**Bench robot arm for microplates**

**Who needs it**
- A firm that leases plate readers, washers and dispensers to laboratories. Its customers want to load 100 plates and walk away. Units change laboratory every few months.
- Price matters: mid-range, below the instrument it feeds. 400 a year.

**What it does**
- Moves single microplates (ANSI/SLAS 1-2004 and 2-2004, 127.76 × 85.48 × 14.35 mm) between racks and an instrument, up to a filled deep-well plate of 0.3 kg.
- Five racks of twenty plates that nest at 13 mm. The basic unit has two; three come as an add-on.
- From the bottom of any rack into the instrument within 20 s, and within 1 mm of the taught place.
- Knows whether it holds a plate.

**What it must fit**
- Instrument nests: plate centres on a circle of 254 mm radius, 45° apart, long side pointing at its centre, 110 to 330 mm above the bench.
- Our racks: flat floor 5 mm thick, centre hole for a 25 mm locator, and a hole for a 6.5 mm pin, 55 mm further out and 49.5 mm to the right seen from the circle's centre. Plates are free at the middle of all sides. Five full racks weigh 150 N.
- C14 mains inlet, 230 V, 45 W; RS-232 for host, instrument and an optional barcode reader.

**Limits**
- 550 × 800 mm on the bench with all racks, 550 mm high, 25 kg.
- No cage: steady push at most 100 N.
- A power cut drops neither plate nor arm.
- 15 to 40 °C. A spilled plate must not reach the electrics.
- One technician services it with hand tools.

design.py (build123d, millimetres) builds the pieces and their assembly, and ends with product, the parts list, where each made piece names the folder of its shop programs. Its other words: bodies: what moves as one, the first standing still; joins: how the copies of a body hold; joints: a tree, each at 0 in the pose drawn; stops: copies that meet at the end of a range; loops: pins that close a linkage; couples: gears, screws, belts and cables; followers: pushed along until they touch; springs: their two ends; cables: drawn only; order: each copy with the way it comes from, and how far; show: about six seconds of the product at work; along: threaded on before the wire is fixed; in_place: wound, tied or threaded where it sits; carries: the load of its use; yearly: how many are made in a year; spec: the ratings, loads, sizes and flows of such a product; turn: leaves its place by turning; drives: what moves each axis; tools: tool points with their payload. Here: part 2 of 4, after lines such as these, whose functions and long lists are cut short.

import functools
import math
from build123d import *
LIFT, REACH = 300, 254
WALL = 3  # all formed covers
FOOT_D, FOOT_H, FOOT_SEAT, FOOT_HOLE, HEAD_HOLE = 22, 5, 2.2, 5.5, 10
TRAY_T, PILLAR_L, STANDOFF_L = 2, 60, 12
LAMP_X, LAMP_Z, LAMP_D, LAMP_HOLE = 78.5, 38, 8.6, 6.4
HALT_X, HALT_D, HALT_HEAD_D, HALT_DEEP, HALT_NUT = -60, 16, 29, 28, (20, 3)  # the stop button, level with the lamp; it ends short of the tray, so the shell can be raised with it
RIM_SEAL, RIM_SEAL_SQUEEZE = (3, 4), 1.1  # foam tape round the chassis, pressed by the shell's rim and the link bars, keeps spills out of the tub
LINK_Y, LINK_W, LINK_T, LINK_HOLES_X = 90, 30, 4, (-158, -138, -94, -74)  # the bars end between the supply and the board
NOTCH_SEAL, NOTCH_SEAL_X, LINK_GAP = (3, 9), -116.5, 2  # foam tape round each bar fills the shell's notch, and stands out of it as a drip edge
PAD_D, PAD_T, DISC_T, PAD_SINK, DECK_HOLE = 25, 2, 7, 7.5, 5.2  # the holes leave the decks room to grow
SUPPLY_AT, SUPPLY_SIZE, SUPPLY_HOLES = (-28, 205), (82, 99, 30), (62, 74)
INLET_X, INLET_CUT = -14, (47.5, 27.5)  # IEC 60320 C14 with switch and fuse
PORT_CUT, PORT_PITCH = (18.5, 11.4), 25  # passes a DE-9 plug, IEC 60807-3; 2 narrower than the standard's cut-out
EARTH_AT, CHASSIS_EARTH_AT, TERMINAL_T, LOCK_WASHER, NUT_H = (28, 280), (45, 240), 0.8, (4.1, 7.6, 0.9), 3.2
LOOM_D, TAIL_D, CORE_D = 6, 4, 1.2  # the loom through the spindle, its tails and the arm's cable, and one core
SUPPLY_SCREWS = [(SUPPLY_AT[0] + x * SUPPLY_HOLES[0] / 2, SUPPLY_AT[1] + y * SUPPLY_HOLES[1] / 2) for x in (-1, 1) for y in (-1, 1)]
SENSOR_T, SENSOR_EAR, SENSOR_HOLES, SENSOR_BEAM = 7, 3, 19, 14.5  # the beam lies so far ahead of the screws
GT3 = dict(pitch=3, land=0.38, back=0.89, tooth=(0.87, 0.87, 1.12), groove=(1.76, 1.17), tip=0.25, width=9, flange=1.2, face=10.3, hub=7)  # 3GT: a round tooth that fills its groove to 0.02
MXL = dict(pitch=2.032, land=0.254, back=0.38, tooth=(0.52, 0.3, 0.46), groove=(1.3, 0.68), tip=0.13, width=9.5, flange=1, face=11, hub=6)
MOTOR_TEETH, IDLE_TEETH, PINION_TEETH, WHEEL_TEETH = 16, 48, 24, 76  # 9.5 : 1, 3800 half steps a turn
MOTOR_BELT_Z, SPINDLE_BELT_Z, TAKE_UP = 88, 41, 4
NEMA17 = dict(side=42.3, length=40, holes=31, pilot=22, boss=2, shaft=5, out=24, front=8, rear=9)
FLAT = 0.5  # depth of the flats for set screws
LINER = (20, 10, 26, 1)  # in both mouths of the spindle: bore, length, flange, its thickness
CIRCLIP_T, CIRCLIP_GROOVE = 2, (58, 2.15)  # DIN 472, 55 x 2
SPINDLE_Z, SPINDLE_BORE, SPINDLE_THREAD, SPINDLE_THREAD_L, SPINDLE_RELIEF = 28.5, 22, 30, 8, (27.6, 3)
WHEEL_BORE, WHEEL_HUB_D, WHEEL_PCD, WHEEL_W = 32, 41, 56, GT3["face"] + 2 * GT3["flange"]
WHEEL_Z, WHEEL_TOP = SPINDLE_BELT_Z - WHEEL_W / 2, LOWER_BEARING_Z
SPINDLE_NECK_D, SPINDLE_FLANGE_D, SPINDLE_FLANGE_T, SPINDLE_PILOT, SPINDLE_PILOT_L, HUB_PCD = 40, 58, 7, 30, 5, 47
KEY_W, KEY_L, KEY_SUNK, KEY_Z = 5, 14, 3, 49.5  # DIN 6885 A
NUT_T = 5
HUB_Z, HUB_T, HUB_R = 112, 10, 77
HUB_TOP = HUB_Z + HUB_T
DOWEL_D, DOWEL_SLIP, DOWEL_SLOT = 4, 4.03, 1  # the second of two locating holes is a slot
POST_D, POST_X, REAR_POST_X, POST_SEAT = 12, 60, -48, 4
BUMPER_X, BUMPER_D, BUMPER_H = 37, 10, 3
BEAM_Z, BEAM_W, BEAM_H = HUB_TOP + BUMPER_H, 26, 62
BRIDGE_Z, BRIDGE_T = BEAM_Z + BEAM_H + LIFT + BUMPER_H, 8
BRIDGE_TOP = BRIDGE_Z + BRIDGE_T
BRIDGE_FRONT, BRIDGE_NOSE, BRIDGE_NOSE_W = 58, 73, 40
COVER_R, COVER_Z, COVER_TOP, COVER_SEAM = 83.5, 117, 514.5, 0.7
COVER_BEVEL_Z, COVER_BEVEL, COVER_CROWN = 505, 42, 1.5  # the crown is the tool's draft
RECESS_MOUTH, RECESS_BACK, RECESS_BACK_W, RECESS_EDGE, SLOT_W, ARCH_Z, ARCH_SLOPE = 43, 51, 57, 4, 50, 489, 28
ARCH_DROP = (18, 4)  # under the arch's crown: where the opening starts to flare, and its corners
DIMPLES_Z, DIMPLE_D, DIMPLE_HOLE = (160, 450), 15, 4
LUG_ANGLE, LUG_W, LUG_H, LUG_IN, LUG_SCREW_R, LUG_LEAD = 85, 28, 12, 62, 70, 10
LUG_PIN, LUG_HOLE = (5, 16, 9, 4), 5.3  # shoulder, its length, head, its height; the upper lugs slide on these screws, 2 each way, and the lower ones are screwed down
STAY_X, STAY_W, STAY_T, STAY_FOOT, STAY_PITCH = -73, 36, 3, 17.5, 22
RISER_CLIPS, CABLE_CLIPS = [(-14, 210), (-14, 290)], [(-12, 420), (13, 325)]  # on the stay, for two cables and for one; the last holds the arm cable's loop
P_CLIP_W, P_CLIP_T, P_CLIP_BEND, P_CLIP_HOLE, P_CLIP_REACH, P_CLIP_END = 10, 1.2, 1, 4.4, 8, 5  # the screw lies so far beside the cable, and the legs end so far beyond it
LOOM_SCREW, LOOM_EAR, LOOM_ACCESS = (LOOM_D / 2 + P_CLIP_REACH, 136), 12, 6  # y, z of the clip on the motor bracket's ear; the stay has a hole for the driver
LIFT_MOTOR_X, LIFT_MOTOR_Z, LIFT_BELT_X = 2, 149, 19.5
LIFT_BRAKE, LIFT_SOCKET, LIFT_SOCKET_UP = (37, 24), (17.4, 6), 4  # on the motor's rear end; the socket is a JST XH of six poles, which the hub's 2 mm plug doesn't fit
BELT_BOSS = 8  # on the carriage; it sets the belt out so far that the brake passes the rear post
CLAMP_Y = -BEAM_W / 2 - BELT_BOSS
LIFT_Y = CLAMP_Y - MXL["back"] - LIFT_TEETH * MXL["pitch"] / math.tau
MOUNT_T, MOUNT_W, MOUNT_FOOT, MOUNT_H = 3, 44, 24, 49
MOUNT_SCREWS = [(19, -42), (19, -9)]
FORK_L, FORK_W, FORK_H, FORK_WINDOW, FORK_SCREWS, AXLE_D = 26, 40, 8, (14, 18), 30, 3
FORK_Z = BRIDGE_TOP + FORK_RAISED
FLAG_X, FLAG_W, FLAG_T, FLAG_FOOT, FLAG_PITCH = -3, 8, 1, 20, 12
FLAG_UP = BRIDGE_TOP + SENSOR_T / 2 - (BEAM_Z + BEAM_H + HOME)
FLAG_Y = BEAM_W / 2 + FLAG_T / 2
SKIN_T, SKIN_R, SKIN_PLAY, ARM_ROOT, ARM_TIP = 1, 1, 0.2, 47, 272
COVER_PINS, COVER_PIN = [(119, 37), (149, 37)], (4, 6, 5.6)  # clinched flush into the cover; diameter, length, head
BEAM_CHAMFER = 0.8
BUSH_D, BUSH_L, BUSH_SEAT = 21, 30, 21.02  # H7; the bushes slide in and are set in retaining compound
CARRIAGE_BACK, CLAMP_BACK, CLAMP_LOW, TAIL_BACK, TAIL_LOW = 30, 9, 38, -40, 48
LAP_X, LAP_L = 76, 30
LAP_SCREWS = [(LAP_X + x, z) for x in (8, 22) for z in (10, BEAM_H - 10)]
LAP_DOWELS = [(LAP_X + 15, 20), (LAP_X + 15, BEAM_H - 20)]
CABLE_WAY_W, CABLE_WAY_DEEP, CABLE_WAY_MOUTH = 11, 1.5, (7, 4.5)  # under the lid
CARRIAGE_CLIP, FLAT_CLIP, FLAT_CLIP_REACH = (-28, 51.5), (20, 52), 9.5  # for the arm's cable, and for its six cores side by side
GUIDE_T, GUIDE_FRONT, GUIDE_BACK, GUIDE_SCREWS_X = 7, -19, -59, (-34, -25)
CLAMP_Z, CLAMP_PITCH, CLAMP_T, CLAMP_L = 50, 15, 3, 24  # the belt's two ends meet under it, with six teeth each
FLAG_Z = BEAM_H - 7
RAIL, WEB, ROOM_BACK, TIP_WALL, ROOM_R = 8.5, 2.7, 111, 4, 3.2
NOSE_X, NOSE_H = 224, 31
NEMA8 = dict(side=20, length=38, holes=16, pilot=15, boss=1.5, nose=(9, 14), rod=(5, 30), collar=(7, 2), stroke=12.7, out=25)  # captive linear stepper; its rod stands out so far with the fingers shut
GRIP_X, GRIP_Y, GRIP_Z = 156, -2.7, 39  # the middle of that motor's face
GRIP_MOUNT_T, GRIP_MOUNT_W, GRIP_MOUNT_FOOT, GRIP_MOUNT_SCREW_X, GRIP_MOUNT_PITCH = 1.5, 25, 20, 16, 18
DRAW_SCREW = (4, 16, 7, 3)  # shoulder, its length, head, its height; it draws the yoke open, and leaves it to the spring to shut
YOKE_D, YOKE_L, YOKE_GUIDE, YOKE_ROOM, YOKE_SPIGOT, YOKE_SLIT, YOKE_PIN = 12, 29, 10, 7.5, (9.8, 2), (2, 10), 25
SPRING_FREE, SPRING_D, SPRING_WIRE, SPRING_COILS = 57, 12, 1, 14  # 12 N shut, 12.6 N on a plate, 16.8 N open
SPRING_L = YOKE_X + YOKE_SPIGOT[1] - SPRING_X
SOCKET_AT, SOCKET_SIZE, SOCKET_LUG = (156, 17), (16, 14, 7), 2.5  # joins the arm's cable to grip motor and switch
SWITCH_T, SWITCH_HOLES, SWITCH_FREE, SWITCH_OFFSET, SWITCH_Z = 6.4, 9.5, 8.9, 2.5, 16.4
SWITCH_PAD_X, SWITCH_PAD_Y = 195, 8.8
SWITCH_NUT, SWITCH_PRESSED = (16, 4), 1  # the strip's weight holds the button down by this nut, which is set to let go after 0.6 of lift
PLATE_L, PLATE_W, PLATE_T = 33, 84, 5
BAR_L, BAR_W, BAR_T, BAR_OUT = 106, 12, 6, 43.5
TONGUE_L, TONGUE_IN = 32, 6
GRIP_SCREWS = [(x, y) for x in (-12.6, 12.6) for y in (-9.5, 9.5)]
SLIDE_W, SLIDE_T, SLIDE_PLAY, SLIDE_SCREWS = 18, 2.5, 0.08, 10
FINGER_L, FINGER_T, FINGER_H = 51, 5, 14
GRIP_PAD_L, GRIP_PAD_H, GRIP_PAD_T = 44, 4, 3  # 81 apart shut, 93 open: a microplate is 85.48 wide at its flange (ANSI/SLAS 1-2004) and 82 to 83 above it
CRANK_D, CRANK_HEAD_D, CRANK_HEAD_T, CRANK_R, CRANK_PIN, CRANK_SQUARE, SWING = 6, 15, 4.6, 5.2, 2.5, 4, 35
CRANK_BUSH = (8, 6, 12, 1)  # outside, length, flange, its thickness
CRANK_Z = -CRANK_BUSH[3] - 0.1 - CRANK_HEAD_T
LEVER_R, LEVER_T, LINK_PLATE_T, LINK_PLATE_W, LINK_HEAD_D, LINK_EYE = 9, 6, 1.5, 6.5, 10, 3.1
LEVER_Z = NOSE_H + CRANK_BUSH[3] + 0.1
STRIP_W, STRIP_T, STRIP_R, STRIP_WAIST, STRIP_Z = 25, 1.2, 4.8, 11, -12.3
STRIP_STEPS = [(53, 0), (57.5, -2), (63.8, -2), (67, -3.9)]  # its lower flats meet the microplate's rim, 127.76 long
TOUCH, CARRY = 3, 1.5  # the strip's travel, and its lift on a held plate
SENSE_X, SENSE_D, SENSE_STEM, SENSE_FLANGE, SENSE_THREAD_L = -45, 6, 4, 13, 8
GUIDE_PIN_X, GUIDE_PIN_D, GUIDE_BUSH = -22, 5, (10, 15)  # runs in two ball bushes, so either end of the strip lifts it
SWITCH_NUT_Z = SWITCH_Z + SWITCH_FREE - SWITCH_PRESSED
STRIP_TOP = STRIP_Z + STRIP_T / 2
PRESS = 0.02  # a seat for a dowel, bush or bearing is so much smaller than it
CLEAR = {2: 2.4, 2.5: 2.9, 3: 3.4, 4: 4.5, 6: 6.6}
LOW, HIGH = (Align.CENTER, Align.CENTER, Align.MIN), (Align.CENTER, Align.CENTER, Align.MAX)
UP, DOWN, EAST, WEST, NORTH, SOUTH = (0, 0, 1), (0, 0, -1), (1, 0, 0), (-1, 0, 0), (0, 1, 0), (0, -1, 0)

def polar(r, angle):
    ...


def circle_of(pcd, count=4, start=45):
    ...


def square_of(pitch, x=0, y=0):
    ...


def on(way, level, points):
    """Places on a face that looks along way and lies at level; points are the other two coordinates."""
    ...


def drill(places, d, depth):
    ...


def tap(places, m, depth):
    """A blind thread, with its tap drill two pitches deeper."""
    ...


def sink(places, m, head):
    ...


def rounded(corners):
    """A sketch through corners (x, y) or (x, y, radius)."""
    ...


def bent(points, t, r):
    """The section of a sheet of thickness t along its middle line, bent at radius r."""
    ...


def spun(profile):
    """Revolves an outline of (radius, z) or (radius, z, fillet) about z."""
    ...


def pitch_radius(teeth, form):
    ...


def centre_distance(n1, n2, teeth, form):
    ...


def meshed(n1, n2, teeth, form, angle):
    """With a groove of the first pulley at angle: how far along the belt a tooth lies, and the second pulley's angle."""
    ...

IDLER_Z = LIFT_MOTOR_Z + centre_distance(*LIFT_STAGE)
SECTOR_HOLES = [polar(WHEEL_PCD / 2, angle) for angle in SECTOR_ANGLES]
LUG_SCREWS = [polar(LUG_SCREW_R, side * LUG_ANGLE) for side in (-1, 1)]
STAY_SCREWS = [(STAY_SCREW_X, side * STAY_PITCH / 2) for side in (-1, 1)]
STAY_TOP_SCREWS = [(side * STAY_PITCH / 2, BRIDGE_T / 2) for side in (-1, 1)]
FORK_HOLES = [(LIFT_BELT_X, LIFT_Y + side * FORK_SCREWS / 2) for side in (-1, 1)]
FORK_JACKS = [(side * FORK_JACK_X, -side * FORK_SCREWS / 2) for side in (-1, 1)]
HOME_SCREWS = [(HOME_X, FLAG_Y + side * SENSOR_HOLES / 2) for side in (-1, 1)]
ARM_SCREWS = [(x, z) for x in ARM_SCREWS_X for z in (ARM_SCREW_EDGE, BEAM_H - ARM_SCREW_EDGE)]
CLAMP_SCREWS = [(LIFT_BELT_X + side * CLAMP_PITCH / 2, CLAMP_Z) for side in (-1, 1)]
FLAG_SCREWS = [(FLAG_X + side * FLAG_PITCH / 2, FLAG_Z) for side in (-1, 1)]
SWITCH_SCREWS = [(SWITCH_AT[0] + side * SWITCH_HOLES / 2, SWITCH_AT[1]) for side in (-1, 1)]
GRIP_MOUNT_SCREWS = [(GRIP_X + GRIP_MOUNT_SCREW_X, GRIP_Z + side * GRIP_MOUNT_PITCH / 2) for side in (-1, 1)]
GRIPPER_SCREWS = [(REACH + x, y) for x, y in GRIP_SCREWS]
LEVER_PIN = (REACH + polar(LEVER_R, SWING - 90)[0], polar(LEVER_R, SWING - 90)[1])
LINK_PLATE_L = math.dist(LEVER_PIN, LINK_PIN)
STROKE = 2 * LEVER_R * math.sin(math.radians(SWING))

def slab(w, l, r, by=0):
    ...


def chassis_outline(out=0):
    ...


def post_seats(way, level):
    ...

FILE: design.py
def make_top_bridge():
    with BuildPart() as bridge:
        with BuildSketch():
            Circle(HUB_R)
            nose = [(BRIDGE_FRONT, BRIDGE_NOSE_W / 2, 6), (BRIDGE_NOSE, BRIDGE_NOSE_W / 2, 8)]
            add(rounded([(STAY_X, HUB_R + 1), (BRIDGE_FRONT, HUB_R + 1), *nose, *[(x, -y, r) for x, y, r in nose[::-1]],
                         (BRIDGE_FRONT, -HUB_R - 1), (STAY_X, -HUB_R - 1)]), mode=Mode.INTERSECT)
            with Locations((LIFT_BELT_X, LIFT_Y)):
                RectangleRounded(*FORK_WINDOW, 2.2, mode=Mode.SUBTRACT)
            with Locations((FLAG_X, FLAG_Y)):
                SlotOverall(FLAG_W + 7, 6, mode=Mode.SUBTRACT)
        extrude(amount=BRIDGE_T)
        post_seats(DOWN, 0)
        drill(on(UP, BRIDGE_T, LUG_SCREWS), 4, BRIDGE_T)
        drill(on(UP, BRIDGE_T, FORK_HOLES + HOME_SCREWS), 3, BRIDGE_T)
        drill(on(UP, BRIDGE_T, [SENSOR_CABLE_HOLE]), SENSOR_CABLE_HOLE_D, BRIDGE_T)
        tap(on(WEST, STAY_X, STAY_TOP_SCREWS), 4, 8)
    return bridge.part


SENSOR_CABLE_HOLE, SENSOR_CABLE_HOLE_D = (-56, 30), 15  # passes the sensor's plug


def make_stay():
    """Ties hub and bridge, and carries the rear cover and the cables; z = 0 on the hub."""
    t, top = STAY_T, BRIDGE_TOP + 2 - HUB_TOP
    with BuildPart() as stay:
        extrude(Plane.XZ * bent([(STAY_FOOT, t / 2), (-t / 2, t / 2), (-t / 2, top)], t, t), STAY_W / 2, both=True)
        drill(on(UP, t, [(x - STAY_X, y) for x, y in STAY_SCREWS]), CLEAR[4], t)
        with BuildSketch(Plane.YZ.offset(-t)):
            with Locations(*[(y, BRIDGE_Z - HUB_TOP + z) for y, z in STAY_TOP_SCREWS]):
                SlotCenterToCenter(1.5, CLEAR[4], rotation=90)
        extrude(amount=t, mode=Mode.SUBTRACT)
        drill(on(EAST, 0, [(0, z - HUB_TOP) for z in DIMPLES_Z] + [(y, z - HUB_TOP) for y, z in RISER_CLIPS + CABLE_CLIPS]), 3, t)
        drill(on(EAST, 0, [(LOOM_SCREW[0], LOOM_SCREW[1] - HUB_TOP)]), LOOM_ACCESS, t)
    return stay.part


LIFT_MOTOR_SCREWS = square_of(NEMA17["holes"], LIFT_Y, LIFT_MOTOR_Z)
MOUNT_EAR_HOLE, MOUNT_PILOT = (LOOM_SCREW[0] - LIFT_Y, LOOM_SCREW[1] - HUB_TOP), NEMA17["pilot"] + 0.2


def make_lift_motor_bracket():
    """Its ear holds the loom over the turning axis."""
    t, z = MOUNT_T, LIFT_MOTOR_Z - HUB_TOP
    with BuildPart() as bracket:
        extrude(Plane.XZ * bent([(MOUNT_FOOT, t / 2), (t / 2, t / 2), (t / 2, MOUNT_H)], t, t), MOUNT_W / 2, both=True)
        with BuildSketch(Plane.YZ):
            with Locations((MOUNT_EAR_HOLE[0] / 2, MOUNT_EAR_HOLE[1])):
                SlotCenterToCenter(MOUNT_EAR_HOLE[0], LOOM_EAR)
        extrude(amount=t)
        drill(on(UP, t, [(x - LIFT_MOTOR_X, y - LIFT_Y) for x, y in MOUNT_SCREWS]), CLEAR[4], t)
        drill(on(EAST, t, [(0, z)]), MOUNT_PILOT, t)
        drill(on(EAST, t, square_of(NEMA17["holes"], 0, z)), CLEAR[3], t)
        drill(on(EAST, t, [MOUNT_EAR_HOLE]), 3, t)
    return bracket.part


def make_idler_fork():
    with BuildPart() as fork:
        with BuildSketch():
            RectangleRounded(FORK_L, FORK_W, 3)
            RectangleRounded(*FORK_WINDOW, 2.2, mode=Mode.SUBTRACT)
        extrude(amount=FORK_H)
        screws = on(UP, FORK_H, [(0, side * FORK_SCREWS / 2) for side in (-1, 1)])
        drill(screws, CLEAR[3], FORK_H)
        drill(on(UP, FORK_H, FORK_JACKS), 3, FORK_H)
        axle = on(EAST, FORK_L / 2, [(0, IDLER_Z - FORK_Z)])
        drill(axle, AXLE_D, FORK_L)
        drill(axle, AXLE_D + 0.1, FORK_L / 2)
    return fork.part


def cover_body(inset=0, low=0):
    """The column as a full round, inset under the skin, to be split later at its seam at x = 0; z = 0 is its lower edge."""
    r, top = COVER_R - inset, COVER_TOP - COVER_Z - inset
    knee = COVER_BEVEL_Z - COVER_Z - inset * math.tan(math.radians(45 - COVER_BEVEL / 2))
    run = (top + 3 - knee) / math.tan(math.radians(COVER_BEVEL))
    with BuildPart() as body:
        spun([(0, low), (r, low), (r, knee, WALL + 0.5 - inset), (r - run, top + 3), (0, top + 3)])
        with Locations(Location((0, 0, top), (0, COVER_CROWN, 0))):
            Box(3 * r, 3 * r, 20, align=LOW, mode=Mode.SUBTRACT)
        fillet(body.edges().sort_by(Axis.Z)[-1], WALL + 0.5 - inset)
    return body.part


def recess(inset=0):
    """The scoop round the arm's slot, with its sloping ceiling."""
    mouth_x = math.sqrt(COVER_R ** 2 - RECESS_MOUTH ** 2)
    slope = (RECESS_MOUTH - RECESS_BACK_W / 2) / (mouth_x - RECESS_BACK)
    flank = lambda x: RECESS_BACK_W / 2 + slope * (x - RECESS_BACK) + inset * math.hypot(1, slope)
    back, front, nook = RECESS_BACK - inset, COVER_R + 10, 3 + inset
    with BuildPart() as scoop:
        plan = rounded([(back, -flank(back), nook), (front, -flank(front)), (front, flank(front)), (back, flank(back), nook)])
        extrude(Plane.XY.offset(-60) * plan, COVER_TOP, dir=UP)
        with Locations(Location((COVER_R, 0, ARCH_Z - COVER_Z), (0, -ARCH_SLOPE, 0)) * Location((0, 0, inset))):
            Box(4 * COVER_R, 4 * COVER_R, 200, align=LOW, mode=Mode.SUBTRACT)
        fillet(scoop.faces().sort_by(Axis.Z)[-1].edges().sort_by(Axis.X)[:-1], nook - 0.2)
    return scoop.part


def dimple(inset=0):
    """A formed seat for a screw of the rear cover, along z from the column's axis."""
    floor, r, lean = -STAY_X + STAY_T + WALL - inset, DIMPLE_D / 2 - 2 + inset * 0.6, math.tan(math.radians(20))
    with BuildPart() as seat:
        spun([(0, floor), (r, floor, 0.6 + inset), (r + 15 * lean, floor + 15), (0, floor + 15)])
    return seat.part


def front_body(inset=0, low=0):
    with BuildPart() as body:
        add(cover_body(inset, low))
        add(recess(inset), mode=Mode.SUBTRACT)
        on_skin = lambda edge: all(abs(math.hypot(p.X, p.Y) - COVER_R + inset) < 0.01 for p in (edge @ 0, edge @ 0.5, edge @ 1))
        fillet([e for e in body.edges(Select.LAST) if on_skin(e) and low + 1 < (e @ 0.5).Z < ARCH_Z - COVER_Z + 5 and 1 < abs((e @ 0.25).Y) < RECESS_MOUTH + 5], RECESS_EDGE - inset)
    return body.part


def rear_body(inset=0, low=0):
    with BuildPart() as body:
        add(cover_body(inset, low))
        seat = dimple(inset)
        with Locations(*on(EAST, 0, [(0, z - COVER_Z) for z in DIMPLES_Z])):
            add(seat, mode=Mode.SUBTRACT)
    return body.part


def slot_outline():
    """What is routed out of the front cover, seen along the arm: the slot, the scoop's ceiling, and room for the hub."""
    hub, arch = HUB_TOP + 1.5 - COVER_Z, ARCH_Z - COVER_Z
    half = [(RECESS_MOUTH - 0.3, -8), (RECESS_MOUTH - 0.3, hub, 4.2), (SLOT_W / 2, hub), (SLOT_W / 2, arch - ARCH_DROP[0], 4), (RECESS_MOUTH - 1, arch - ARCH_DROP[1], 4.2)]
    return rounded(half + [(0, arch + 4, 150)] + [(-c[0], *c[1:]) for c in half[::-1]])


def make_front_cover():
    with BuildPart() as cover:
        add(front_body())
        add(front_body(WALL, -1), mode=Mode.SUBTRACT)
        split(bisect_by=Plane.YZ.offset(COVER_SEAM / 2))
        extrude(Plane.YZ * slot_outline(), COVER_R + 1, dir=EAST, mode=Mode.SUBTRACT)
    return cover.part


def make_rear_cover():
    with BuildPart() as cover:
        add(rear_body())
        add(rear_body(WALL, -1), mode=Mode.SUBTRACT)
        split(bisect_by=Plane.YZ.offset(COVER_SEAM / 2))
        drill(on(EAST, COVER_R, [(0, z - COVER_Z) for z in DIMPLES_Z]), DIMPLE_HOLE, 10)
    return cover.part


def make_cover_lug():
    """Glued into the front cover in a jig, it reaches across the seam, where its slope leads the rear one on."""
    with BuildPart() as lug:
        with BuildSketch():
            with Locations((-LUG_SCREW_R, 0)):
                Circle(COVER_R - WALL - 0.04)
            with Locations((LUG_IN - LUG_SCREW_R, 0)):
                RectangleRounded(40, LUG_W, 3, align=(Align.MIN, Align.CENTER), mode=Mode.INTERSECT)
            with Locations(Location((COVER_R - WALL - LUG_SCREW_R, 2), LUG_LEAD)):
                Rectangle(5, LUG_W, align=Align.MIN, mode=Mode.SUBTRACT)
        extrude(amount=LUG_H)
        Hole(LUG_HOLE / 2)
    return lug.part


# ================================================================ carriage and arm

SIDE = Plane.XZ  # sketches on it have x along the arm and z up; its normal is -y


def beam(outline):
    """A length of the arm's beam; the edges of its +y face clear the bends of the arm cover."""
    with BuildPart() as part:
        extrude(SIDE * outline, BEAM_W / 2, both=True)
        chamfer(part.faces().sort_by(Axis.Y)[-1].edges(), BEAM_CHAMFER)
    return part.part


def cable_way(x0, x1, deep):
    with BuildSketch(SIDE.offset(BEAM_W / 2)) as way:
        with Locations(((x0 + x1) / 2, BEAM_H / 2)):
            RectangleRounded(x1 - x0, CABLE_WAY_W, 3.2)
    extrude(way.sketch, deep, dir=NORTH, mode=Mode.SUBTRACT)


def make_carriage():
    end, ledge, r = LAP_X + LAP_L, BEAM_H - GUIDE_T, 4.2
    with BuildPart() as carriage:
        add(beam(rounded([(end, 0), (end, BEAM_H), (GUIDE_FRONT + r, BEAM_H), (GUIDE_FRONT + r, ledge, r), (TAIL_BACK, ledge), (TAIL_BACK, TAIL_LOW),
                          (CLAMP_BACK, TAIL_LOW, r), (CLAMP_BACK, CLAMP_LOW), (CARRIAGE_BACK, CLAMP_LOW, r), (CARRIAGE_BACK, 0)])))
        with Locations((LAP_X, 0, 0)):
            Box(LAP_L, BEAM_W, BEAM_H, align=(Align.MIN, Align.MAX, Align.MIN), mode=Mode.SUBTRACT)
        with Locations((CLAMP_BACK, CLAMP_Y, CLAMP_LOW)):
            Box(CARRIAGE_BACK - CLAMP_BACK, BELT_BOSS, BEAM_H - CLAMP_LOW, align=(Align.MIN,) * 3)
        top = on(UP, BEAM_H, [(POST_X, 0)])
        drill(top, POST_D + 4, BEAM_H)
        drill(top, BUSH_SEAT, 2 * BUSH_L)
        sink(top, BUSH_D - 1, BUSH_D + 0.6)
        cable_way(CARRIAGE_BACK - 5, LAP_X + 5, CABLE_WAY_DEEP)
        cable_way(CARRIAGE_BACK - 5, CARRIAGE_BACK + CABLE_WAY_MOUTH[0], CABLE_WAY_MOUTH[1])
        drill(on(SOUTH, 0, LAP_SCREWS), 4, BEAM_W / 2)
        drill(on(SOUTH, 0, LAP_DOWELS), DOWEL_D - PRESS, BEAM_W / 2)
        tap(on(SOUTH, -BEAM_W / 2, ARM_SCREWS[:2]) + on(NORTH, BEAM_W / 2, ARM_SCREWS[:2]), 2.5, 5)
        tap(on(SOUTH, CLAMP_Y, CLAMP_SCREWS), 2.5, 7)
        tap(on(NORTH, BEAM_W / 2, FLAG_SCREWS + [CARRIAGE_CLIP, FLAT_CLIP]), 3, 6.5)
        drill(on(UP, ledge, [(x, 0) for x in GUIDE_SCREWS_X]), 3, ledge - TAIL_LOW)
    return carriage.part


def make_rear_guide():
    """Its slot holds the arm's direction and leaves the posts' distance free."""
    with BuildPart() as guide:
        with BuildSketch():
            with Locations(((GUIDE_FRONT + GUIDE_BACK) / 2 - REAR_POST_X, 0)):
                RectangleRounded(GUIDE_FRONT - GUIDE_BACK, BEAM_W - 2, 3)
            SlotCenterToCenter(2, POST_D + 0.08, mode=Mode.SUBTRACT)
        extrude(amount=GUIDE_T)
        screws = on(UP, GUIDE_T, [(x - REAR_POST_X, 0) for x in GUIDE_SCREWS_X])
        drill(screws, CLEAR[3], GUIDE_T)
        drill(screws, 6, 3.2)
    return guide.part


def make_home_flag():
    top = BEAM_H + FLAG_UP - FLAG_Z
    half = [(FLAG_FOOT / 2, -5, 2), (FLAG_FOOT / 2, 5, 2), (FLAG_W / 2, 5, 1), (FLAG_W / 2, top, 1)]
    with BuildPart() as flag:
        extrude(rounded(half + [(-x, y, r) for x, y, r in half[::-1]]), FLAG_T, dir=UP)
        drill(on(UP, FLAG_T, [(x - FLAG_X, 0) for x, _ in FLAG_SCREWS]), CLEAR[3], FLAG_T)
    return flag.part


DRIVER_HOLE = 5.5


def make_arm_spine():
    end, top, r = ARM_TIP - SKIN_T - 0.3, BEAM_H - RAIL, ROOM_R
    pad, inner = SWITCH_PAD_X, end - TIP_WALL
    with BuildPart() as spine:
        add(beam(rounded([(LAP_X + 0.2, 0), (end, 0), (end, BEAM_H), (LAP_X + 0.2, BEAM_H)])))
        with Locations((LAP_X, 0, 0)):
            Box(LAP_L + 0.2, BEAM_W, BEAM_H, align=(Align.MIN,) * 3, mode=Mode.SUBTRACT)
        face = SIDE.offset(BEAM_W / 2)
        motor_room = rounded([(ROOM_BACK, RAIL, r), (pad, RAIL, r), (pad, NOSE_H), (inner, NOSE_H, r), (inner, top, r), (ROOM_BACK, top, r)])
        switch_room = rounded([(pad - 8, RAIL), (NOSE_X, RAIL, r), (NOSE_X, NOSE_H + 8), (pad - 8, NOSE_H + 8)])
        extrude(face * motor_room, BEAM_W - WEB, dir=NORTH, mode=Mode.SUBTRACT)
        extrude(face * switch_room, BEAM_W / 2 + SWITCH_PAD_Y, dir=NORTH, mode=Mode.SUBTRACT)
        cable_way(LAP_X - 5, ROOM_BACK + 5, CABLE_WAY_DEEP)
        side = -BEAM_W / 2
        drill(on(SOUTH, side, LAP_SCREWS), CLEAR[4], BEAM_W / 2)
        drill(on(SOUTH, side, LAP_SCREWS), 8, 4.5)
        drill(on(SOUTH, side, LAP_DOWELS[:1]), DOWEL_SLIP, BEAM_W / 2)
        with BuildSketch(face):
            with Locations(LAP_DOWELS[1]):
                SlotCenterToCenter(DOWEL_SLOT, DOWEL_SLIP, rotation=90)
        extrude(amount=-BEAM_W / 2, mode=Mode.SUBTRACT)
        tap(on(SOUTH, side, ARM_SCREWS[2:]), 2.5, 5)
        drill(on(NORTH, -side, SWITCH_SCREWS), 2, BEAM_W / 2 - SWITCH_PAD_Y)
        drill(on(NORTH, -side, [SOCKET_AT, *GRIP_MOUNT_SCREWS]), 2.5, WEB)
        drill(on(NORTH, -side, COVER_PINS), CLEAR[4], WEB)
        drill(on(DOWN, 0, [(REACH, 0)]), CRANK_BUSH[0], NOSE_H)
        drill(on(UP, BEAM_H, [(REACH, 0), LEVER_PIN]), DRIVER_HOLE, RAIL)  # for the driver
        guide = on(DOWN, 0, [(REACH + GUIDE_PIN_X, 0)])
        drill(guide, GUIDE_PIN_D + 0.5, NOSE_H)
        drill(guide, GUIDE_BUSH[0] + PRESS / 2, 2 * GUIDE_BUSH[1])  # H7; the arm cover shuts the bushes in
        sink(guide, GUIDE_BUSH[0] - 1, GUIDE_BUSH[0] + 0.6)
        drill(on(DOWN, 0, [(REACH + SENSE_X, 0)]), SENSE_STEM + 0.3, RAIL)
        tap(on(DOWN, 0, GRIPPER_SCREWS), 2.5, 7.5)
    return spine.part


GRIP_MOUNT_Y, GRIP_MOTOR_HOLE = BEAM_W / 2 - WEB - GRIP_Y, 2.2


def make_grip_motor_bracket():
    """The origin is the middle of the motor's face; its foot lies on the spine's web."""
    t = GRIP_MOUNT_T
    with BuildPart() as bracket:
        extrude(bent([(t / 2, -NEMA8["side"] / 2), (t / 2, GRIP_MOUNT_Y - t / 2), (GRIP_MOUNT_FOOT, GRIP_MOUNT_Y - t / 2)], t, t), GRIP_MOUNT_W / 2, dir=UP, both=True)
        drill(on(EAST, t, [(0, 0)]), NEMA8["pilot"] + 0.1, t)
        drill(on(EAST, t, square_of(NEMA8["holes"])), GRIP_MOTOR_HOLE, t)
        drill(on(NORTH, GRIP_MOUNT_Y, [(x - GRIP_X, z - GRIP_Z) for x, z in GRIP_MOUNT_SCREWS]), CLEAR[2.5], t)
    return bracket.part


def make_arm_cover():
    """A channel with its tip folded in."""
    t, side, low, top = SKIN_T, BEAM_W / 2 + SKIN_T / 2, -SKIN_T / 2, BEAM_H + SKIN_PLAY + SKIN_T / 2
    fold = ARM_TIP - t - SKIN_R
    with BuildPart() as cover:
        channel = bent([(-BEAM_W / 2, low), (side, low), (side, top), (-BEAM_W / 2, top)], t, SKIN_R)
        extrude(Plane.YZ.offset(ARM_ROOT) * channel, fold - ARM_ROOT, dir=EAST)
        tip = bent([(fold - 5, side), (ARM_TIP - t / 2, side), (ARM_TIP - t / 2, -BEAM_W / 2)], t, SKIN_R)
        extrude(Plane.XY.offset(SKIN_R) * tip, BEAM_H + SKIN_PLAY - 2 * SKIN_R, dir=UP)
        drill(on(UP, top + t, [(POST_X, 0)]), POST_D + 4, BEAM_H + 4 * t)
        drill(on(NORTH, side + t, ARM_SCREWS[:2]), CLEAR[2.5], 2 * t)
        pins = on(NORTH, side + t / 2, COVER_PINS)
        drill(pins, COVER_PIN[0], t)
        sink(pins, COVER_PIN[0], COVER_PIN[2])  # the heads sink in as they are clinched
        with BuildSketch():  # passes the crank's bush
            with Locations((REACH, -BEAM_W / 2)):
                SlotCenterToCenter(BEAM_W, CRANK_BUSH[2] + 1, rotation=90)
        extrude(amount=-t, mode=Mode.SUBTRACT)
        drill(on(UP, 0, [(REACH + x, 0) for x in (SENSE_X, GUIDE_PIN_X)]), SENSE_D + 1.5, t)
        drill(on(UP, 0, GRIPPER_SCREWS), CLEAR[2.5], t)
    return cover.part


def make_arm_lid():
    with BuildPart() as lid:
        with BuildSketch():
            with Locations((ARM_ROOT, -SKIN_T)):
                RectangleRounded(ARM_TIP - ARM_ROOT, BEAM_H + SKIN_PLAY + 2 * SKIN_T, 1, align=Align.MIN)
        extrude(amount=SKIN_T)
        drill(on(UP, SKIN_T, ARM_SCREWS), CLEAR[2.5], SKIN_T)
    return lid.part


# ================================================================ gripper

def make_gripper_plate():
    with BuildPart() as plate:
        with BuildSketch():
            RectangleRounded(PLATE_L, PLATE_W, 1)
        extrude(amount=PLATE_T)
        Hole(CRANK_HEAD_D / 2 + 0.5)
        drill(on(UP, PLATE_T, GRIP_SCREWS), CLEAR[2.5], PLATE_T)
    return plate.part


def make_gripper_bar():
    """Rests on the microplate's long edge; its channel guides a slide. z = 0 is its top."""
    inner = BAR_OUT - BAR_W
    half = [(TONGUE_L / 2, TONGUE_IN, 1), (TONGUE_L / 2, inner, 3.2), (BAR_L / 2, inner, 0.6), (BAR_L / 2, BAR_OUT, 0.6)]
    with BuildPart() as bar:
        extrude(rounded(half + [(-x, y, r) for x, y, r in half[::-1]]), BAR_T, dir=DOWN)
        Box(SLIDE_W + 2 * SLIDE_PLAY, 3 * BAR_OUT, SLIDE_T + 2 * SLIDE_PLAY, align=HIGH, mode=Mode.SUBTRACT)
        screws = on(DOWN, -BAR_T, [p for p in GRIP_SCREWS if p[1] > 0])
        drill(screws, CLEAR[2.5], BAR_T)
        drill(screws, 5, 2.7)
    return bar.part


SLIDE_PIN = polar(CRANK_R, 180 + SWING)  # the crank pin of the +y finger, shut
FINGER_SINK = (2.2, 3.8)
FINGER_SCREWS = [(side * SLIDE_SCREWS / 2, BAR_OUT + FINGER_T / 2) for side in (-1, 1)]


def make_finger_slide():
    """Its tang passes the other slide's, and has the slot for the crank pin."""
    w, end, tang = SLIDE_W / 2, BAR_OUT + FINGER_T, SLIDE_PIN[1] - 4
    with BuildPart() as slide:
        with BuildSketch():
            add(rounded([(w, end), (-w, end), (-w, tang, 1), (-0.3, tang, 1), (-0.3, 1.5 - tang, 2.2), (w, 1.5 - tang, 1)]))
            with Locations(((SLIDE_PIN[0] - CRANK_R) / 2, SLIDE_PIN[1])):
                SlotCenterToCenter(1.4, CRANK_PIN + 0.06, mode=Mode.SUBTRACT)
        extrude(amount=SLIDE_T)
        drill(on(UP, SLIDE_T, FINGER_SCREWS), FINGER_SINK[0], SLIDE_T)
        sink(on(UP, SLIDE_T, FINGER_SCREWS), 2, FINGER_SINK[1])
    return slide.part


def make_finger():
    """z = 0 is its top, y = 0 its inner face."""
    with BuildPart() as finger:
        Box(FINGER_L, FINGER_T, FINGER_H, align=(Align.CENTER, Align.MIN, Align.MAX))
        Box(SLIDE_W + 0.1, 3 * FINGER_T, SLIDE_T + SLIDE_PLAY, align=HIGH, mode=Mode.SUBTRACT)
        tap(on(UP, -SLIDE_T - SLIDE_PLAY, [(x, FINGER_T / 2) for x, _ in FINGER_SCREWS]), 2, 4.5)
    return finger.part


def make_finger_pad():
    with BuildPart() as pad_:
        with BuildSketch():
            RectangleRounded(GRIP_PAD_L, GRIP_PAD_H, 1)
        extrude(amount=GRIP_PAD_T)
    return pad_.part


CRANK_SHOULDER, CRANK_TOP = LEVER_Z - CRANK_Z, LEVER_Z + LEVER_T - 0.3 - CRANK_Z
CRANK_SHAFT_R, CRANK_TAP = CRANK_D / 2 - 0.015, 4.6


def make_crank():
    with BuildPart() as crank:
        Cylinder(CRANK_HEAD_D / 2, CRANK_HEAD_T, align=LOW)
        Cylinder(CRANK_SHAFT_R, CRANK_SHOULDER, align=LOW)
        Box(CRANK_SQUARE - 0.1, CRANK_SQUARE - 0.1, CRANK_TOP, align=LOW)
        tap(on(UP, CRANK_TOP, [(0, 0)]), 2, CRANK_TAP)
        drill(on(DOWN, 0, circle_of(2 * CRANK_R, 2, 0)), CRANK_PIN - PRESS, CRANK_HEAD_T)
    return crank.part


def make_crank_lever():
    with BuildPart() as lever:
        with BuildSketch():
            Circle(5)
            with Locations((0, -LEVER_R)):
                Circle(3)
            make_hull()
            Rectangle(CRANK_SQUARE, CRANK_SQUARE, mode=Mode.SUBTRACT)
        extrude(amount=LEVER_T)
        drill(on(UP, LEVER_T, [(0, -LEVER_R)]), 2, LEVER_T)
    return lever.part


def yoke_profile():
    """The outside, from the spring's spigot on."""
    (spigot, seat), r = YOKE_SPIGOT, YOKE_D / 2
    return [(spigot / 2 - 0.5, 0), (spigot / 2, 0.5), (spigot / 2, seat), (r, seat), (r, YOKE_L - 0.3), (r - 0.3, YOKE_L)]


def make_grip_yoke():
    """Along z; it slides on the draw screw, and its slit takes the link."""
    with BuildPart() as yoke:
        spun([(0, 0), *yoke_profile(), (0, YOKE_L)])
        Hole(DRAW_SCREW[0] / 2)
        drill(on(UP, YOKE_L, [(0, 0)]), YOKE_ROOM, YOKE_L - YOKE_GUIDE)
        with Locations((0, 0, YOKE_L)):
            Box(2 * YOKE_D, *YOKE_SLIT, align=HIGH, mode=Mode.SUBTRACT)
        drill(on(NORTH, YOKE_D / 2, [(0, YOKE_PIN)]), 3, YOKE_D)
    return yoke.part


def make_grip_link():
    with BuildPart() as link:
        with BuildSketch():
            with Locations((LINK_PLATE_L / 2, 0)):
                SlotCenterToCenter(LINK_PLATE_L, LINK_PLATE_W)
            Circle(LINK_HEAD_D / 2)
        extrude(amount=LINK_PLATE_T / 2, both=True)
        drill(on(UP, LINK_PLATE_T / 2, [(0, 0), (LINK_PLATE_L, 0)]), LINK_EYE, LINK_PLATE_T)
    return link.part


def make_grip_spring():
    return ring(SPRING_D - 2 * SPRING_WIRE, SPRING_D, SPRING_L)


def make_sensing_strip():
    with BuildPart() as strip:
        extrude(SIDE * bent([(-x, z) for x, z in STRIP_STEPS[::-1]] + STRIP_STEPS, STRIP_T, STRIP_R), STRIP_W / 2, both=True)
        with BuildSketch():  # a waist between the bars' tongues
            with Locations(*[(0, side * (STRIP_WAIST / 2 + 10)) for side in (-1, 1)]):
                RectangleRounded(TONGUE_L + 2, 20, 1.5)
        extrude(amount=STRIP_T, both=True, mode=Mode.SUBTRACT)
        drill(on(UP, STRIP_T, [(SENSE_X, 0), (GUIDE_PIN_X, 0)]), CLEAR[2.5], 2 * STRIP_T)
    return strip.part

SENSE_SHOULDER, SENSE_L, PIN_TAP = -TOUCH - STRIP_TOP, SWITCH_NUT_Z + SWITCH_NUT[1] - STRIP_TOP, 5.2
CLIP_GROOVE_Z, CLIP_GROOVE = NOSE_H - STRIP_TOP, (4, 0.75)  # DIN 6799
GUIDE_PIN_L, PIN_CHAMFER = CLIP_GROOVE_Z + 2.5, 0.4


def sensing_pin_profile():
    r, stem, flange = SENSE_D / 2, SENSE_STEM / 2, SENSE_FLANGE / 2
    return [(flange, 0), (flange, 0.8), (r, 0.8), (r, SENSE_SHOULDER), (stem, SENSE_SHOULDER), (stem, SENSE_L - PIN_CHAMFER), (stem - PIN_CHAMFER, SENSE_L)]


def make_sensing_pin():
    """Its top is threaded for the nut that works the switch."""
    with BuildPart() as pin:
        spun([(0, 0), *sensing_pin_profile(), (0, SENSE_L)])
        tap(on(DOWN, 0, [(0, 0)]), 2.5, PIN_TAP)
    return pin.part


def make_guide_pin():
    with BuildPart() as pin:
        Cylinder(GUIDE_PIN_D / 2, GUIDE_PIN_L, align=LOW)
        chamfer(pin.edges().sort_by(Axis.Z)[-1], PIN_CHAMFER)
        with BuildSketch(Plane.XY.offset(CLIP_GROOVE_Z)):
            Circle(GUIDE_PIN_D)
            Circle(CLIP_GROOVE[0] / 2, mode=Mode.SUBTRACT)
        extrude(amount=CLIP_GROOVE[1], mode=Mode.SUBTRACT)
        tap(on(DOWN, 0, [(0, 0)]), 2.5, PIN_TAP)
    return pin.part


# ================================================================ bought parts

def ring(bore, d, h):
    with BuildPart() as part:
        Cylinder(d / 2, h, align=LOW)
        Hole(bore / 2)
    return part.part


def hexagon(af, z, h, mode=Mode.ADD):
    with BuildSketch(Plane.XY.offset(z)) as flats:
        RegularPolygon(af / 2, 6, major_radius=False)
    extrude(flats.sketch, h, mode=mode)


def shank(m, length):
    return [(0, -length), (0.38 * m, -length), (m / 2, 0.12 * m - length)]


@functools.cache
def make_cap_screw(m, length):
    """ISO 4762"""
    head, key = {2: (3.8, 1.5), 2.5: (4.5, 2), 3: (5.5, 2.5), 4: (7, 3), 6: (10, 5)}[m]
    with BuildPart() as screw:
        spun([*shank(m, length), (m / 2, 0), (head / 2, 0), (head / 2, 0.9 * m), (head / 2 - 0.1 * m, m), (0, m)])
        hexagon(key, 0.45 * m, m, Mode.SUBTRACT)
    return screw.part


@functools.cache
def make_button_screw(m, length):
    """ISO 7380"""
    head, key = {2.5: (4.7, 1.5), 3: (5.7, 2), 4: (7.6, 2.5)}[m]
    with BuildPart() as screw:
        spun([*shank(m, length), (m / 2, 0), (head / 2, 0), (head / 2, 0.1 * m), (0.36 * head, 0.55 * m, 0.5 * m), (0, 0.55 * m)])
        hexagon(key, 0.2 * m, m, Mode.SUBTRACT)
    return screw.part


@functools.cache
def make_sunk_screw(m, length):
    """DIN 965"""
    head = {2: FINGER_SINK[1], 4: PAD_SINK}[m]
    with BuildPart() as screw:
        spun([*shank(m, length), (m / 2, (m - head) / 2), (head / 2, 0), (0, 0)])
        for turn in (0, 90):
            Box(0.9 * m, 0.2 * m, 0.8 * m, rotation=(0, 0, turn), mode=Mode.SUBTRACT)
    return screw.part


def make_set_screw(length):
    """ISO 4026 M3"""
    with BuildPart() as screw:
        spun([*shank(3, length), (1.5, 0), (0, 0)])
        hexagon(1.5, -1.5, 2, Mode.SUBTRACT)
    return screw.part


def make_shoulder_screw(m, length, d, shoulder, head, h):
    r, top = d / 2 - 0.02, shoulder + h
    with BuildPart() as screw:
        spun([*shank(m, length), (m / 2, 0), (r, 0), (r, shoulder), (head / 2, shoulder), (head / 2, top), (0, top)])
        hexagon(m / 2 + 1, top - 0.65 * h, h, Mode.SUBTRACT)
    return screw.part


def make_cover_pin():
    d, length, head = COVER_PIN
    with BuildPart() as pin:
        spun([*shank(d, length), (d / 2, (d - head) / 2), (head / 2, 0), (0, 0)])
    return pin.part


@functools.cache
def make_dowel(d, length):
    with BuildPart() as dowel:
        Cylinder(d / 2, length, align=LOW)
        chamfer(dowel.edges().filter_by(GeomType.CIRCLE), 0.1 * d)
    return dowel.part


def make_nut(m, af, h):
    with BuildPart() as nut:
        hexagon(af, 0, h)
        Hole(m / 2)
    return nut.part


def make_standoff(m, af, length, stud, deep, female=None):
    with BuildPart() as standoff:
        spun([*shank(m, stud), (m / 2, 0), (0, 0)])
        hexagon(af, 0, length)
        drill(on(UP, length, [(0, 0)]), female or m, deep)
    return standoff.part


def make_e_clip(groove, d):
    """DIN 6799"""
    with BuildPart() as clip:
        add(ring(groove[0], d, groove[1] - 0.05))
        Box(d, 0.85 * groove[0], 2, align=(Align.MIN, Align.CENTER, Align.CENTER), mode=Mode.SUBTRACT)
    return clip.part


def make_circlip():
    with BuildPart() as clip:
        with BuildSketch():
            Circle(CIRCLIP_GROOVE[0] / 2)
            with Locations((1, 0)):
                Circle(25, mode=Mode.SUBTRACT)
            with Locations((24.6, -8), (24.6, 8)):
                Circle(2.8)
                Circle(1.2, mode=Mode.SUBTRACT)
            with Locations((26, 0)):
                Rectangle(10, 11, mode=Mode.SUBTRACT)
        extrude(amount=CIRCLIP_T)
    return clip.part


def make_lock_nut():
    with BuildPart() as nut:
        add(ring(SPINDLE_THREAD, 38, NUT_T))
        with PolarLocations(19, 6):
            Box(3, 4, 3 * NUT_T, mode=Mode.SUBTRACT)
    return nut.part


def make_key():
    with BuildPart() as key:
        with BuildSketch(Plane.YZ):
            SlotOverall(KEY_L, KEY_W, rotation=90)
        extrude(amount=KEY_W)
    return key.part


def make_ball_bush(bore, d, length):
    with BuildPart() as bush:
        Cylinder(d / 2, length, align=LOW)
        chamfer(bush.edges().filter_by(GeomType.CIRCLE), 0.4)
        drill(on(UP, length, [(0, 0)]) + on(DOWN, 0, [(0, 0)]), 0.4 * bore + 0.6 * d, 0.6)
        Hole(bore / 2 + 0.02)
    return bush.part


def make_flanged_bush(bore, d, length, flange, t):
    with BuildPart() as bush:
        spun([(bore / 2 + 0.01, t), (flange / 2, t), (flange / 2, 0), (d / 2, 0), (d / 2, t - length), (bore / 2 + 0.01, t - length)])
    return bush.part


def make_rim_seal():
    with BuildPart() as seal:
        with BuildSketch():
            add(chassis_outline(RIM_SEAL[0]))
            add(chassis_outline(), mode=Mode.SUBTRACT)
        extrude(amount=RIM_SEAL[1])
    return seal.part


def make_notch_seal():
    """Round the underside and the edges of a link bar, whose top is z = 0."""
    t, w = NOTCH_SEAL
    with BuildPart() as seal:
        Box(w, LINK_W + 2 * t, LINK_T + t, align=(Align.MIN, Align.CENTER, Align.MAX))
        Box(w, LINK_W, LINK_T, align=(Align.MIN, Align.CENTER, Align.MAX), mode=Mode.SUBTRACT)
    return seal.part


PLUG_T = HUB_TOP - HUB_Z - SPINDLE_PILOT_L - LINER[3]


def make_spindle_plug():
    """Fills the hub's bore above the spindle's liner, round the loom; its slit closes as it is pressed in. Drawn squeezed: free, it is 1 wider."""
    with BuildPart() as bung:
        Cylinder((SPINDLE_PILOT + PRESS) / 2, PLUG_T, align=LOW)
        drill(on(UP, PLUG_T, [(LIFT_MOTOR_X - P_CLIP_T - LOOM_D / 2, 0)]), LOOM_D, PLUG_T)
    return bung.part


def make_foot():
    with BuildPart() as foot:
        spun([(2.2, 0), (FOOT_D / 2, 0), (FOOT_D / 2 - 1.2, -FOOT_H, 1), (4.5, -FOOT_H), (4.5, -FOOT_SEAT), (2.2, -FOOT_SEAT)])
    return foot.part


def make_bumper():
    with BuildPart() as bumper:
        Cone(0.42 * BUMPER_D, BUMPER_D / 2, BUMPER_H, align=HIGH)
    return bumper.part


def make_stepper(size):
    """End caps and stator; the flange's face is z = 0, and the larger one's leads leave at -y."""
    side, length, through = size["side"], size["length"], size["side"] > 50
    with BuildPart() as motor:
        Box(side, side, length, align=HIGH)
        chamfer(motor.edges().filter_by(Axis.Z), 4)
        with BuildSketch(Plane.XY.offset(-size["front"])):
            Rectangle(side + 1, side + 1)
            add(slab(side - 0.6, side - 0.6, 10), mode=Mode.SUBTRACT)
        extrude(amount=size["front"] + size["rear"] - length, mode=Mode.SUBTRACT)
        Cylinder(size["pilot"] / 2, size["boss"], align=LOW)
        drill(on(UP, size["boss"], [(0, 0)]), size["shaft"] + 0.2, length - 4)
        corners = square_of(size["holes"])
        drill(on(UP, 0, corners), *((5.1, size["front"]) if through else (3, 4.5)))
        if through:
            with Locations(*[(x * 1.1, y * 1.1, -size["front"]) for x, y in corners]):
                Box(14.4, 14.4, length, align=HIGH, mode=Mode.SUBTRACT)
            with Locations((0, -side / 2, 6 - length)):
                Box(12, 6, 6)
    return motor.part


def make_lift_motor():
    """The stepper with its spring-applied brake, and one socket for both that opens toward +z."""
    rear, (w, h) = -NEMA17["length"], LIFT_SOCKET
    with BuildPart() as motor:
        add(make_stepper(NEMA17))
        with Locations((0, 0, rear)):
            Cylinder(LIFT_BRAKE[0] / 2, LIFT_BRAKE[1], align=HIGH)
        with Locations((LIFT_SOCKET_UP, -(NEMA17["side"] + h) / 2, rear + NEMA17["rear"])):
            Box(w, h, NEMA17["rear"], align=HIGH)
            Box(w - 2, h - 1.6, 10, mode=Mode.SUBTRACT)
    return motor.part


def make_stepper_shaft(size):
    with BuildPart() as shaft:
        r, low = size["shaft"] / 2, size["boss"] + 4.2 - size["length"]
        spun([(0, low), (r, low), (r, size["out"] - 0.3), (r - 0.3, size["out"]), (0, size["out"])])
        with Locations((r, 0, size["out"])):
            Box(2 * FLAT, 2 * r, 2 * (size["out"] - 5), mode=Mode.SUBTRACT)
    return shaft.part


def toothed(teeth, form):
    """A timing pulley's section: round grooves, the first on +x, that run out into rounded tips."""
    r, groove, depth, tip = pitch_radius(teeth, form) - form["land"], form["groove"][0] / 2, form["groove"][1], form["tip"]
    middle = r - depth + groove
    angle = math.degrees(math.acos((middle ** 2 + (r - tip) ** 2 - (groove + tip) ** 2) / (2 * middle * (r - tip))))
    x, y = polar(r - tip, angle)
    x, y = (middle * tip + x * groove) / (groove + tip), y * groove / (groove + tip)
    with BuildLine() as pitch:
        RadiusArc(polar(r, -angle), (x, -y), -tip)
        ThreePointArc((x, -y), (r - depth, 0), (x, y))
        RadiusArc((x, y), polar(r, angle), -tip)
        RadiusArc(polar(r, angle), polar(r, 360 / teeth - angle), -r)
    return Face(Wire([edge.rotate(Axis.Z, 360 * k / teeth) for k in range(teeth) for edge in pitch.edges()]))


def pulley_middle(form):
    return form["hub"] + form["flange"] + form["face"] / 2


def make_pulley(teeth, form, bore, hub_d):
    """The middle of its teeth is z = 0, its hub lies below, its set screw on +x."""
    face, flange, low = form["face"], form["flange"], -pulley_middle(form)
    with BuildPart() as pulley:
        extrude(toothed(teeth, form), face / 2, both=True)
        with Locations((0, 0, (face + flange) / 2), (0, 0, -(face + flange) / 2)):
            Cylinder(pitch_radius(teeth, form) + 1.8, flange)
        if hub_d:
            with Locations((0, 0, low)):
                Cylinder(hub_d / 2, form["hub"], align=LOW)
            drill(on(EAST, hub_d / 2, [(0, low + form["hub"] / 2)]), 3, hub_d / 2)
        Hole(bore / 2)
    return pulley.part


def make_spindle_pulley():
    """The middle of its teeth is z = 0, its hub lies above, its keyway on +x."""
    top = WHEEL_TOP - SPINDLE_BELT_Z
    with BuildPart() as pulley:
        add(make_pulley(WHEEL_TEETH, GT3, WHEEL_BORE, 0))
        add(ring(WHEEL_BORE, WHEEL_HUB_D, top))
        Box(WHEEL_BORE / 2 - KEY_SUNK + KEY_W + 0.3, KEY_W, 2 * top, align=(Align.MIN, Align.CENTER, Align.CENTER), mode=Mode.SUBTRACT)
        drill(on(UP, WHEEL_W / 2, SECTOR_HOLES), 3, WHEEL_W)
    return pulley.part


def make_belt(n1, n2, teeth, form, angle):
    """Round the first pulley at the origin and the second on +x."""
    r1, r2, c = pitch_radius(n1, form), pitch_radius(n2, form), centre_distance(n1, n2, teeth, form)
    a, first = math.asin((r1 - r2) / c), meshed(n1, n2, teeth, form, angle)[0]
    run, wrap = c * math.cos(a), r2 * (math.pi - 2 * a)

    def point(s, h):
        s %= teeth * form["pitch"]
        if s < run:
            return (r1 + h) * math.sin(a) + s * math.cos(a), (r1 + h) * math.cos(a) - s * math.sin(a)
        if s < run + wrap:
            x, y = polar(r2 + h, math.degrees(math.pi / 2 - a - (s - run) / r2))
            return c + x, y
        s -= run + wrap
        if s < run:
            return c + (r2 + h) * math.sin(a) - s * math.cos(a), -(r2 + h) * math.cos(a) - s * math.sin(a)
        return polar(r1 + h, math.degrees(a - math.pi / 2 - (s - run) / r1))

    (root, tip, depth), land, back = form["tooth"], 0.02 - form["land"], form["back"]
    crown = tip if tip == root else 0  # a round tooth ends in a half circle
    corners = ((-root, land), (-tip, land - depth + crown), (0, land - depth), (tip, land - depth + crown), (root, land))
    rows = []
    for k in range(teeth):
        at, out = (Vector(point(first + k * form["pitch"], h)) for h in (0, 1))
        rows.append([at + (out - at).cross(Vector(UP)) * u + (out - at) * h for u, h in corners])
    inside = []
    for (foot, left, middle, right, heel), following in zip(rows, rows[1:] + rows[:1]):
        inside += [Edge.make_line(foot, left), Edge.make_three_point_arc(left, middle, right) if crown else Edge.make_line(left, right),
                   Edge.make_line(right, heel), Edge.make_line(heel, following[0])]
    p, q = point(0, back), point(run, back)
    with BuildPart() as belt:
        with BuildLine() as outside:
            Line(p, q)
            ThreePointArc(q, (c + r2 + back, 0), (q[0], -q[1]))
            Line((q[0], -q[1]), (p[0], -p[1]))
            ThreePointArc((p[0], -p[1]), (-r1 - back, 0), p)
        extrude(Face(outside.wire(), [Wire(inside)]), form["width"] / 2, dir=UP, both=True)
    return belt.part


def make_belt_clamp():
    """z = 0 lies on the carriage; the belt runs along y in its channel."""
    with BuildPart() as clamp:  # the channel's floor has the belt's teeth, and presses the belt's back on the carriage
        deep = MXL["back"] + MXL["land"] + MXL["tooth"][2]
        Box(CLAMP_PITCH + 6, CLAMP_L, CLAMP_T + deep, align=LOW)
        Box(MXL["width"] + 0.5, CLAMP_L, deep, align=LOW, mode=Mode.SUBTRACT)
        drill(on(DOWN, 0, [(side * CLAMP_PITCH / 2, 0) for side in (-1, 1)]), CLEAR[2.5], 2 * CLAMP_T)
    return clamp.part


def make_optical_sensor():
    """The origin lies between its screws, its fork opens toward +x."""
    with BuildPart() as sensor:
        with BuildSketch():
            SlotOverall(25.4, 6.4, rotation=90)
        extrude(amount=SENSOR_EAR)
        with Locations((-10, 0, 0)):
            Box(SENSOR_BEAM + 12.5, 13, SENSOR_T, align=(Align.MIN, Align.CENTER, Align.MIN))
        with Locations((SENSOR_BEAM - 6.5, 0, 0)):
            Box(10, 5, SENSOR_T, align=(Align.MIN, Align.CENTER, Align.MIN), mode=Mode.SUBTRACT)
        with Locations((-10, 0, SENSOR_T / 2)):
            Box(10, 11, 4, mode=Mode.SUBTRACT)  # keyed socket
        drill(on(UP, SENSOR_EAR, [(0, side * SENSOR_HOLES / 2) for side in (-1, 1)]), 3.3, SENSOR_EAR)
    return sensor.part


def make_grip_motor():
    """Its face is z = 0, and the leads leave at -y. Its screw turns inside the rod, which a spline in the nose keeps from turning"""
    side, length, (nose_d, nose_l), (rod_d, rod_l) = NEMA8["side"], NEMA8["length"], NEMA8["nose"], NEMA8["rod"]
    with BuildPart() as motor:
        Box(side, side, length, align=HIGH)
        chamfer(motor.edges().filter_by(Axis.Z), 1)
        Cylinder(NEMA8["pilot"] / 2, NEMA8["boss"], align=LOW)
        Cylinder(nose_d / 2, nose_l, align=LOW)
        drill(on(UP, nose_l, [(0, 0)]), rod_d + 0.1, nose_l + rod_l - NEMA8["out"])
        drill(on(DOWN, NEMA8["out"] - rod_l - STROKE, [(0, 0)]), NEMA8["collar"][0] + 0.1, NEMA8["collar"][1] + NEMA8["stroke"])
        drill(on(UP, 0, square_of(NEMA8["holes"])), 2, 3.2)
        with Locations((0, -side / 2, 5 - length)):
            Box(8, 4, 5)
    return motor.part


def make_grip_rod():
    """Its end is z = 0; a collar inside the motor ends its stroke both ways."""
    (d, length), (collar, t) = NEMA8["rod"], NEMA8["collar"]
    with BuildPart() as rod:
        spun([(0, 0), (d / 2, 0), (d / 2, t - length), (collar / 2, t - length), (collar / 2, -length), (0, -length)])
        drill(on(UP, 0, [(0, 0)]), 3, 7)
    return rod.part


def make_switch():
    """Lies on z = 0, with its button toward +y."""
    with BuildPart() as case:
        with Locations((0, -2.9, 0)):
            Box(19.8, 10.2, SWITCH_T, align=(Align.CENTER, Align.MIN, Align.MIN))
        with Locations(*[(x, -2.9, SWITCH_T / 2) for x in (-8, 0.8, 8)]):
            Box(0.5, 4, 3.2, align=(Align.CENTER, Align.MAX, Align.CENTER))
        drill(on(UP, SWITCH_T, [(side * SWITCH_HOLES / 2, 0) for side in (-1, 1)]), 2.35, SWITCH_T)
        drill(on(NORTH, 7.3, [(SWITCH_OFFSET, SWITCH_T / 2)]), 2.1, 4.4)
    return case.part


def make_switch_button():
    with BuildPart() as button:
        Cylinder(1, 4.9, align=HIGH)
    return button.part


def make_socket():
    """Lies on z = 0, with its lug at the origin and its plug toward -x."""
    l, w, h = SOCKET_SIZE
    with BuildPart() as socket:
        with Locations((-4, 0, 0)):
            Box(l, w, h, align=(Align.MAX, Align.CENTER, Align.MIN))
        Box(8, 6, SOCKET_LUG, align=LOW)
        with Locations((-4 - l, 0, h / 2)):
            Box(10, w - 2, h - 2.4, mode=Mode.SUBTRACT)
        drill(on(UP, SOCKET_LUG, [(0, 0)]), CLEAR[2.5], SOCKET_LUG)
    return socket.part


def make_supply():
    """Its terminals face +y."""
    w, l, h = SUPPLY_SIZE
    with BuildPart() as supply:
        Box(w, l, h, align=LOW)
        with Locations((0, l / 2, 1.5)):
            Box(w, 34, h, align=LOW, mode=Mode.SUBTRACT)
        with Locations((0, l / 2 - 9.5, 0)):
            Box(49, 15, 17, align=LOW)
            with GridLocations(9.5, 0, 6, 1):
                Box(1.5, 15, 25, align=LOW)
            with GridLocations(9.5, 0, 5, 1):
                Cylinder(3.3, 19.5, align=LOW)
        with Locations((0, -8.5, h)):
            with GridLocations(9, 0, 8, 1):
                Box(4, 60, 2, mode=Mode.SUBTRACT)
        drill(on(DOWN, 0, [(x - SUPPLY_AT[0], y - SUPPLY_AT[1]) for x, y in SUPPLY_SCREWS]), 3, 2.6)
    return supply.part


def make_inlet():
    """The flange's back is z = 0; the cord plugs in from +z."""
    w, h = INLET_CUT
    with BuildPart() as inlet:
        extrude(slab(w + 4, h + 3.5, 2), 3)
        extrude(slab(w - 0.4, h - 0.4, 2.3), -24)
        with BuildSketch(Plane.XY.offset(3)):
            with Locations((13.5, 0)):
                Polygon((-8.3, -7.3), (-3.3, -12.3), (8.3, -12.3), (8.3, 12.3), (-3.3, 12.3), (-8.3, 7.3), align=None)
        extrude(amount=-16.5, mode=Mode.SUBTRACT)
        with Locations((15.5, -7, -32), (15.5, 7, -32), (11.5, 0, -32)):
            Box(4, 1.6, 33, align=LOW)
        with Locations((-0.3, 0, 3)):
            Box(7, 23, 1.6)  # fuse drawer
        with Locations(Location((-14, 0, 2.2), (8, 0, 0))):
            Box(12.6, 17.6, 3)  # rocker
        for side in (-1, 1):
            with BuildSketch(Plane.YZ):
                Polygon((side * (h / 2 - 0.5), -TRAY_T - 0.05), (side * (h / 2 + 0.6), -TRAY_T - 0.05), (side * (h / 2 - 0.5), -TRAY_T - 7), align=None)
            extrude(amount=4, both=True)
    return inlet.part


def make_serial_port():
    """DE-9; the flange's front is z = 0."""
    with BuildPart() as port:
        extrude(slab(30.8, 12.5, 1), -3)
        extrude(rounded([(-9, 4.5, 2), (-7.4, -4.5, 2), (7.4, -4.5, 2), (9, 4.5, 2)]), 6, dir=UP)
        extrude(slab(19, 10.5, 2), -11)
        drill(on(UP, 6, [(2.77 * k, 1.42) for k in range(-2, 3)] + [(2.77 * (k + 0.5), -1.42) for k in range(-2, 2)]), 1.2, 4)
        drill(on(UP, 0, [(side * PORT_PITCH / 2, 0) for side in (-1, 1)]), 3, 3)
    return port.part


def make_lamp_bezel():
    with BuildPart() as bezel:
        r = LAMP_HOLE / 2
        spun([(0, -14), (r - 0.6, -14), (r - 0.6, -WALL - 4), (r + 0.35, -WALL - 0.1), (r - 0.1, -WALL - 0.1), (r - 0.1, 0), (LAMP_D / 2, 0), (LAMP_D / 2, 1.6, 0.6), (2.5, 1.6), (2.5, -2), (0, -2)])
    return bezel.part


def make_lamp_lens():
    with BuildPart() as lens:
        spun([(0, -2), (2.5, -2), (2.5, 3.6, 2.3), (0, 3.6)])
    return lens.part


def make_stop_button():
    """Its collar lies on the shell at z = 0; the thread takes a nut from inside."""
    r = HALT_D / 2
    with BuildPart() as body:
        spun([(0, -HALT_DEEP), (r - 0.6, -HALT_DEEP), (r - 0.6, -12), (r, -12), (r, 0), (r + 5, 0), (r + 5, 2), (5, 2), (5, -4), (0, -4)])
    return body.part


def make_stop_button_head():
    with BuildPart() as head:
        spun([(0, -4), (5, -4), (5, 8), (HALT_HEAD_D / 2, 8, 1), (HALT_HEAD_D / 2, 20, 4), (0, 20)])
    return head.part


def make_stud(length):
    with BuildPart() as stud:
        Cylinder(2, length, align=LOW)
    return stud.part


def make_ring_terminal():
    with BuildPart() as terminal:
        add(ring(4.3, 8, TERMINAL_T))
        with Locations((3, 0, 0)):
            Box(6, 4, TERMINAL_T, align=(Align.MIN, Align.CENTER, Align.MIN))
        with Locations((7, 0, 0)):
            Box(9, 4, 4, align=(Align.MIN, Align.CENTER, Align.MIN))
    return terminal.part
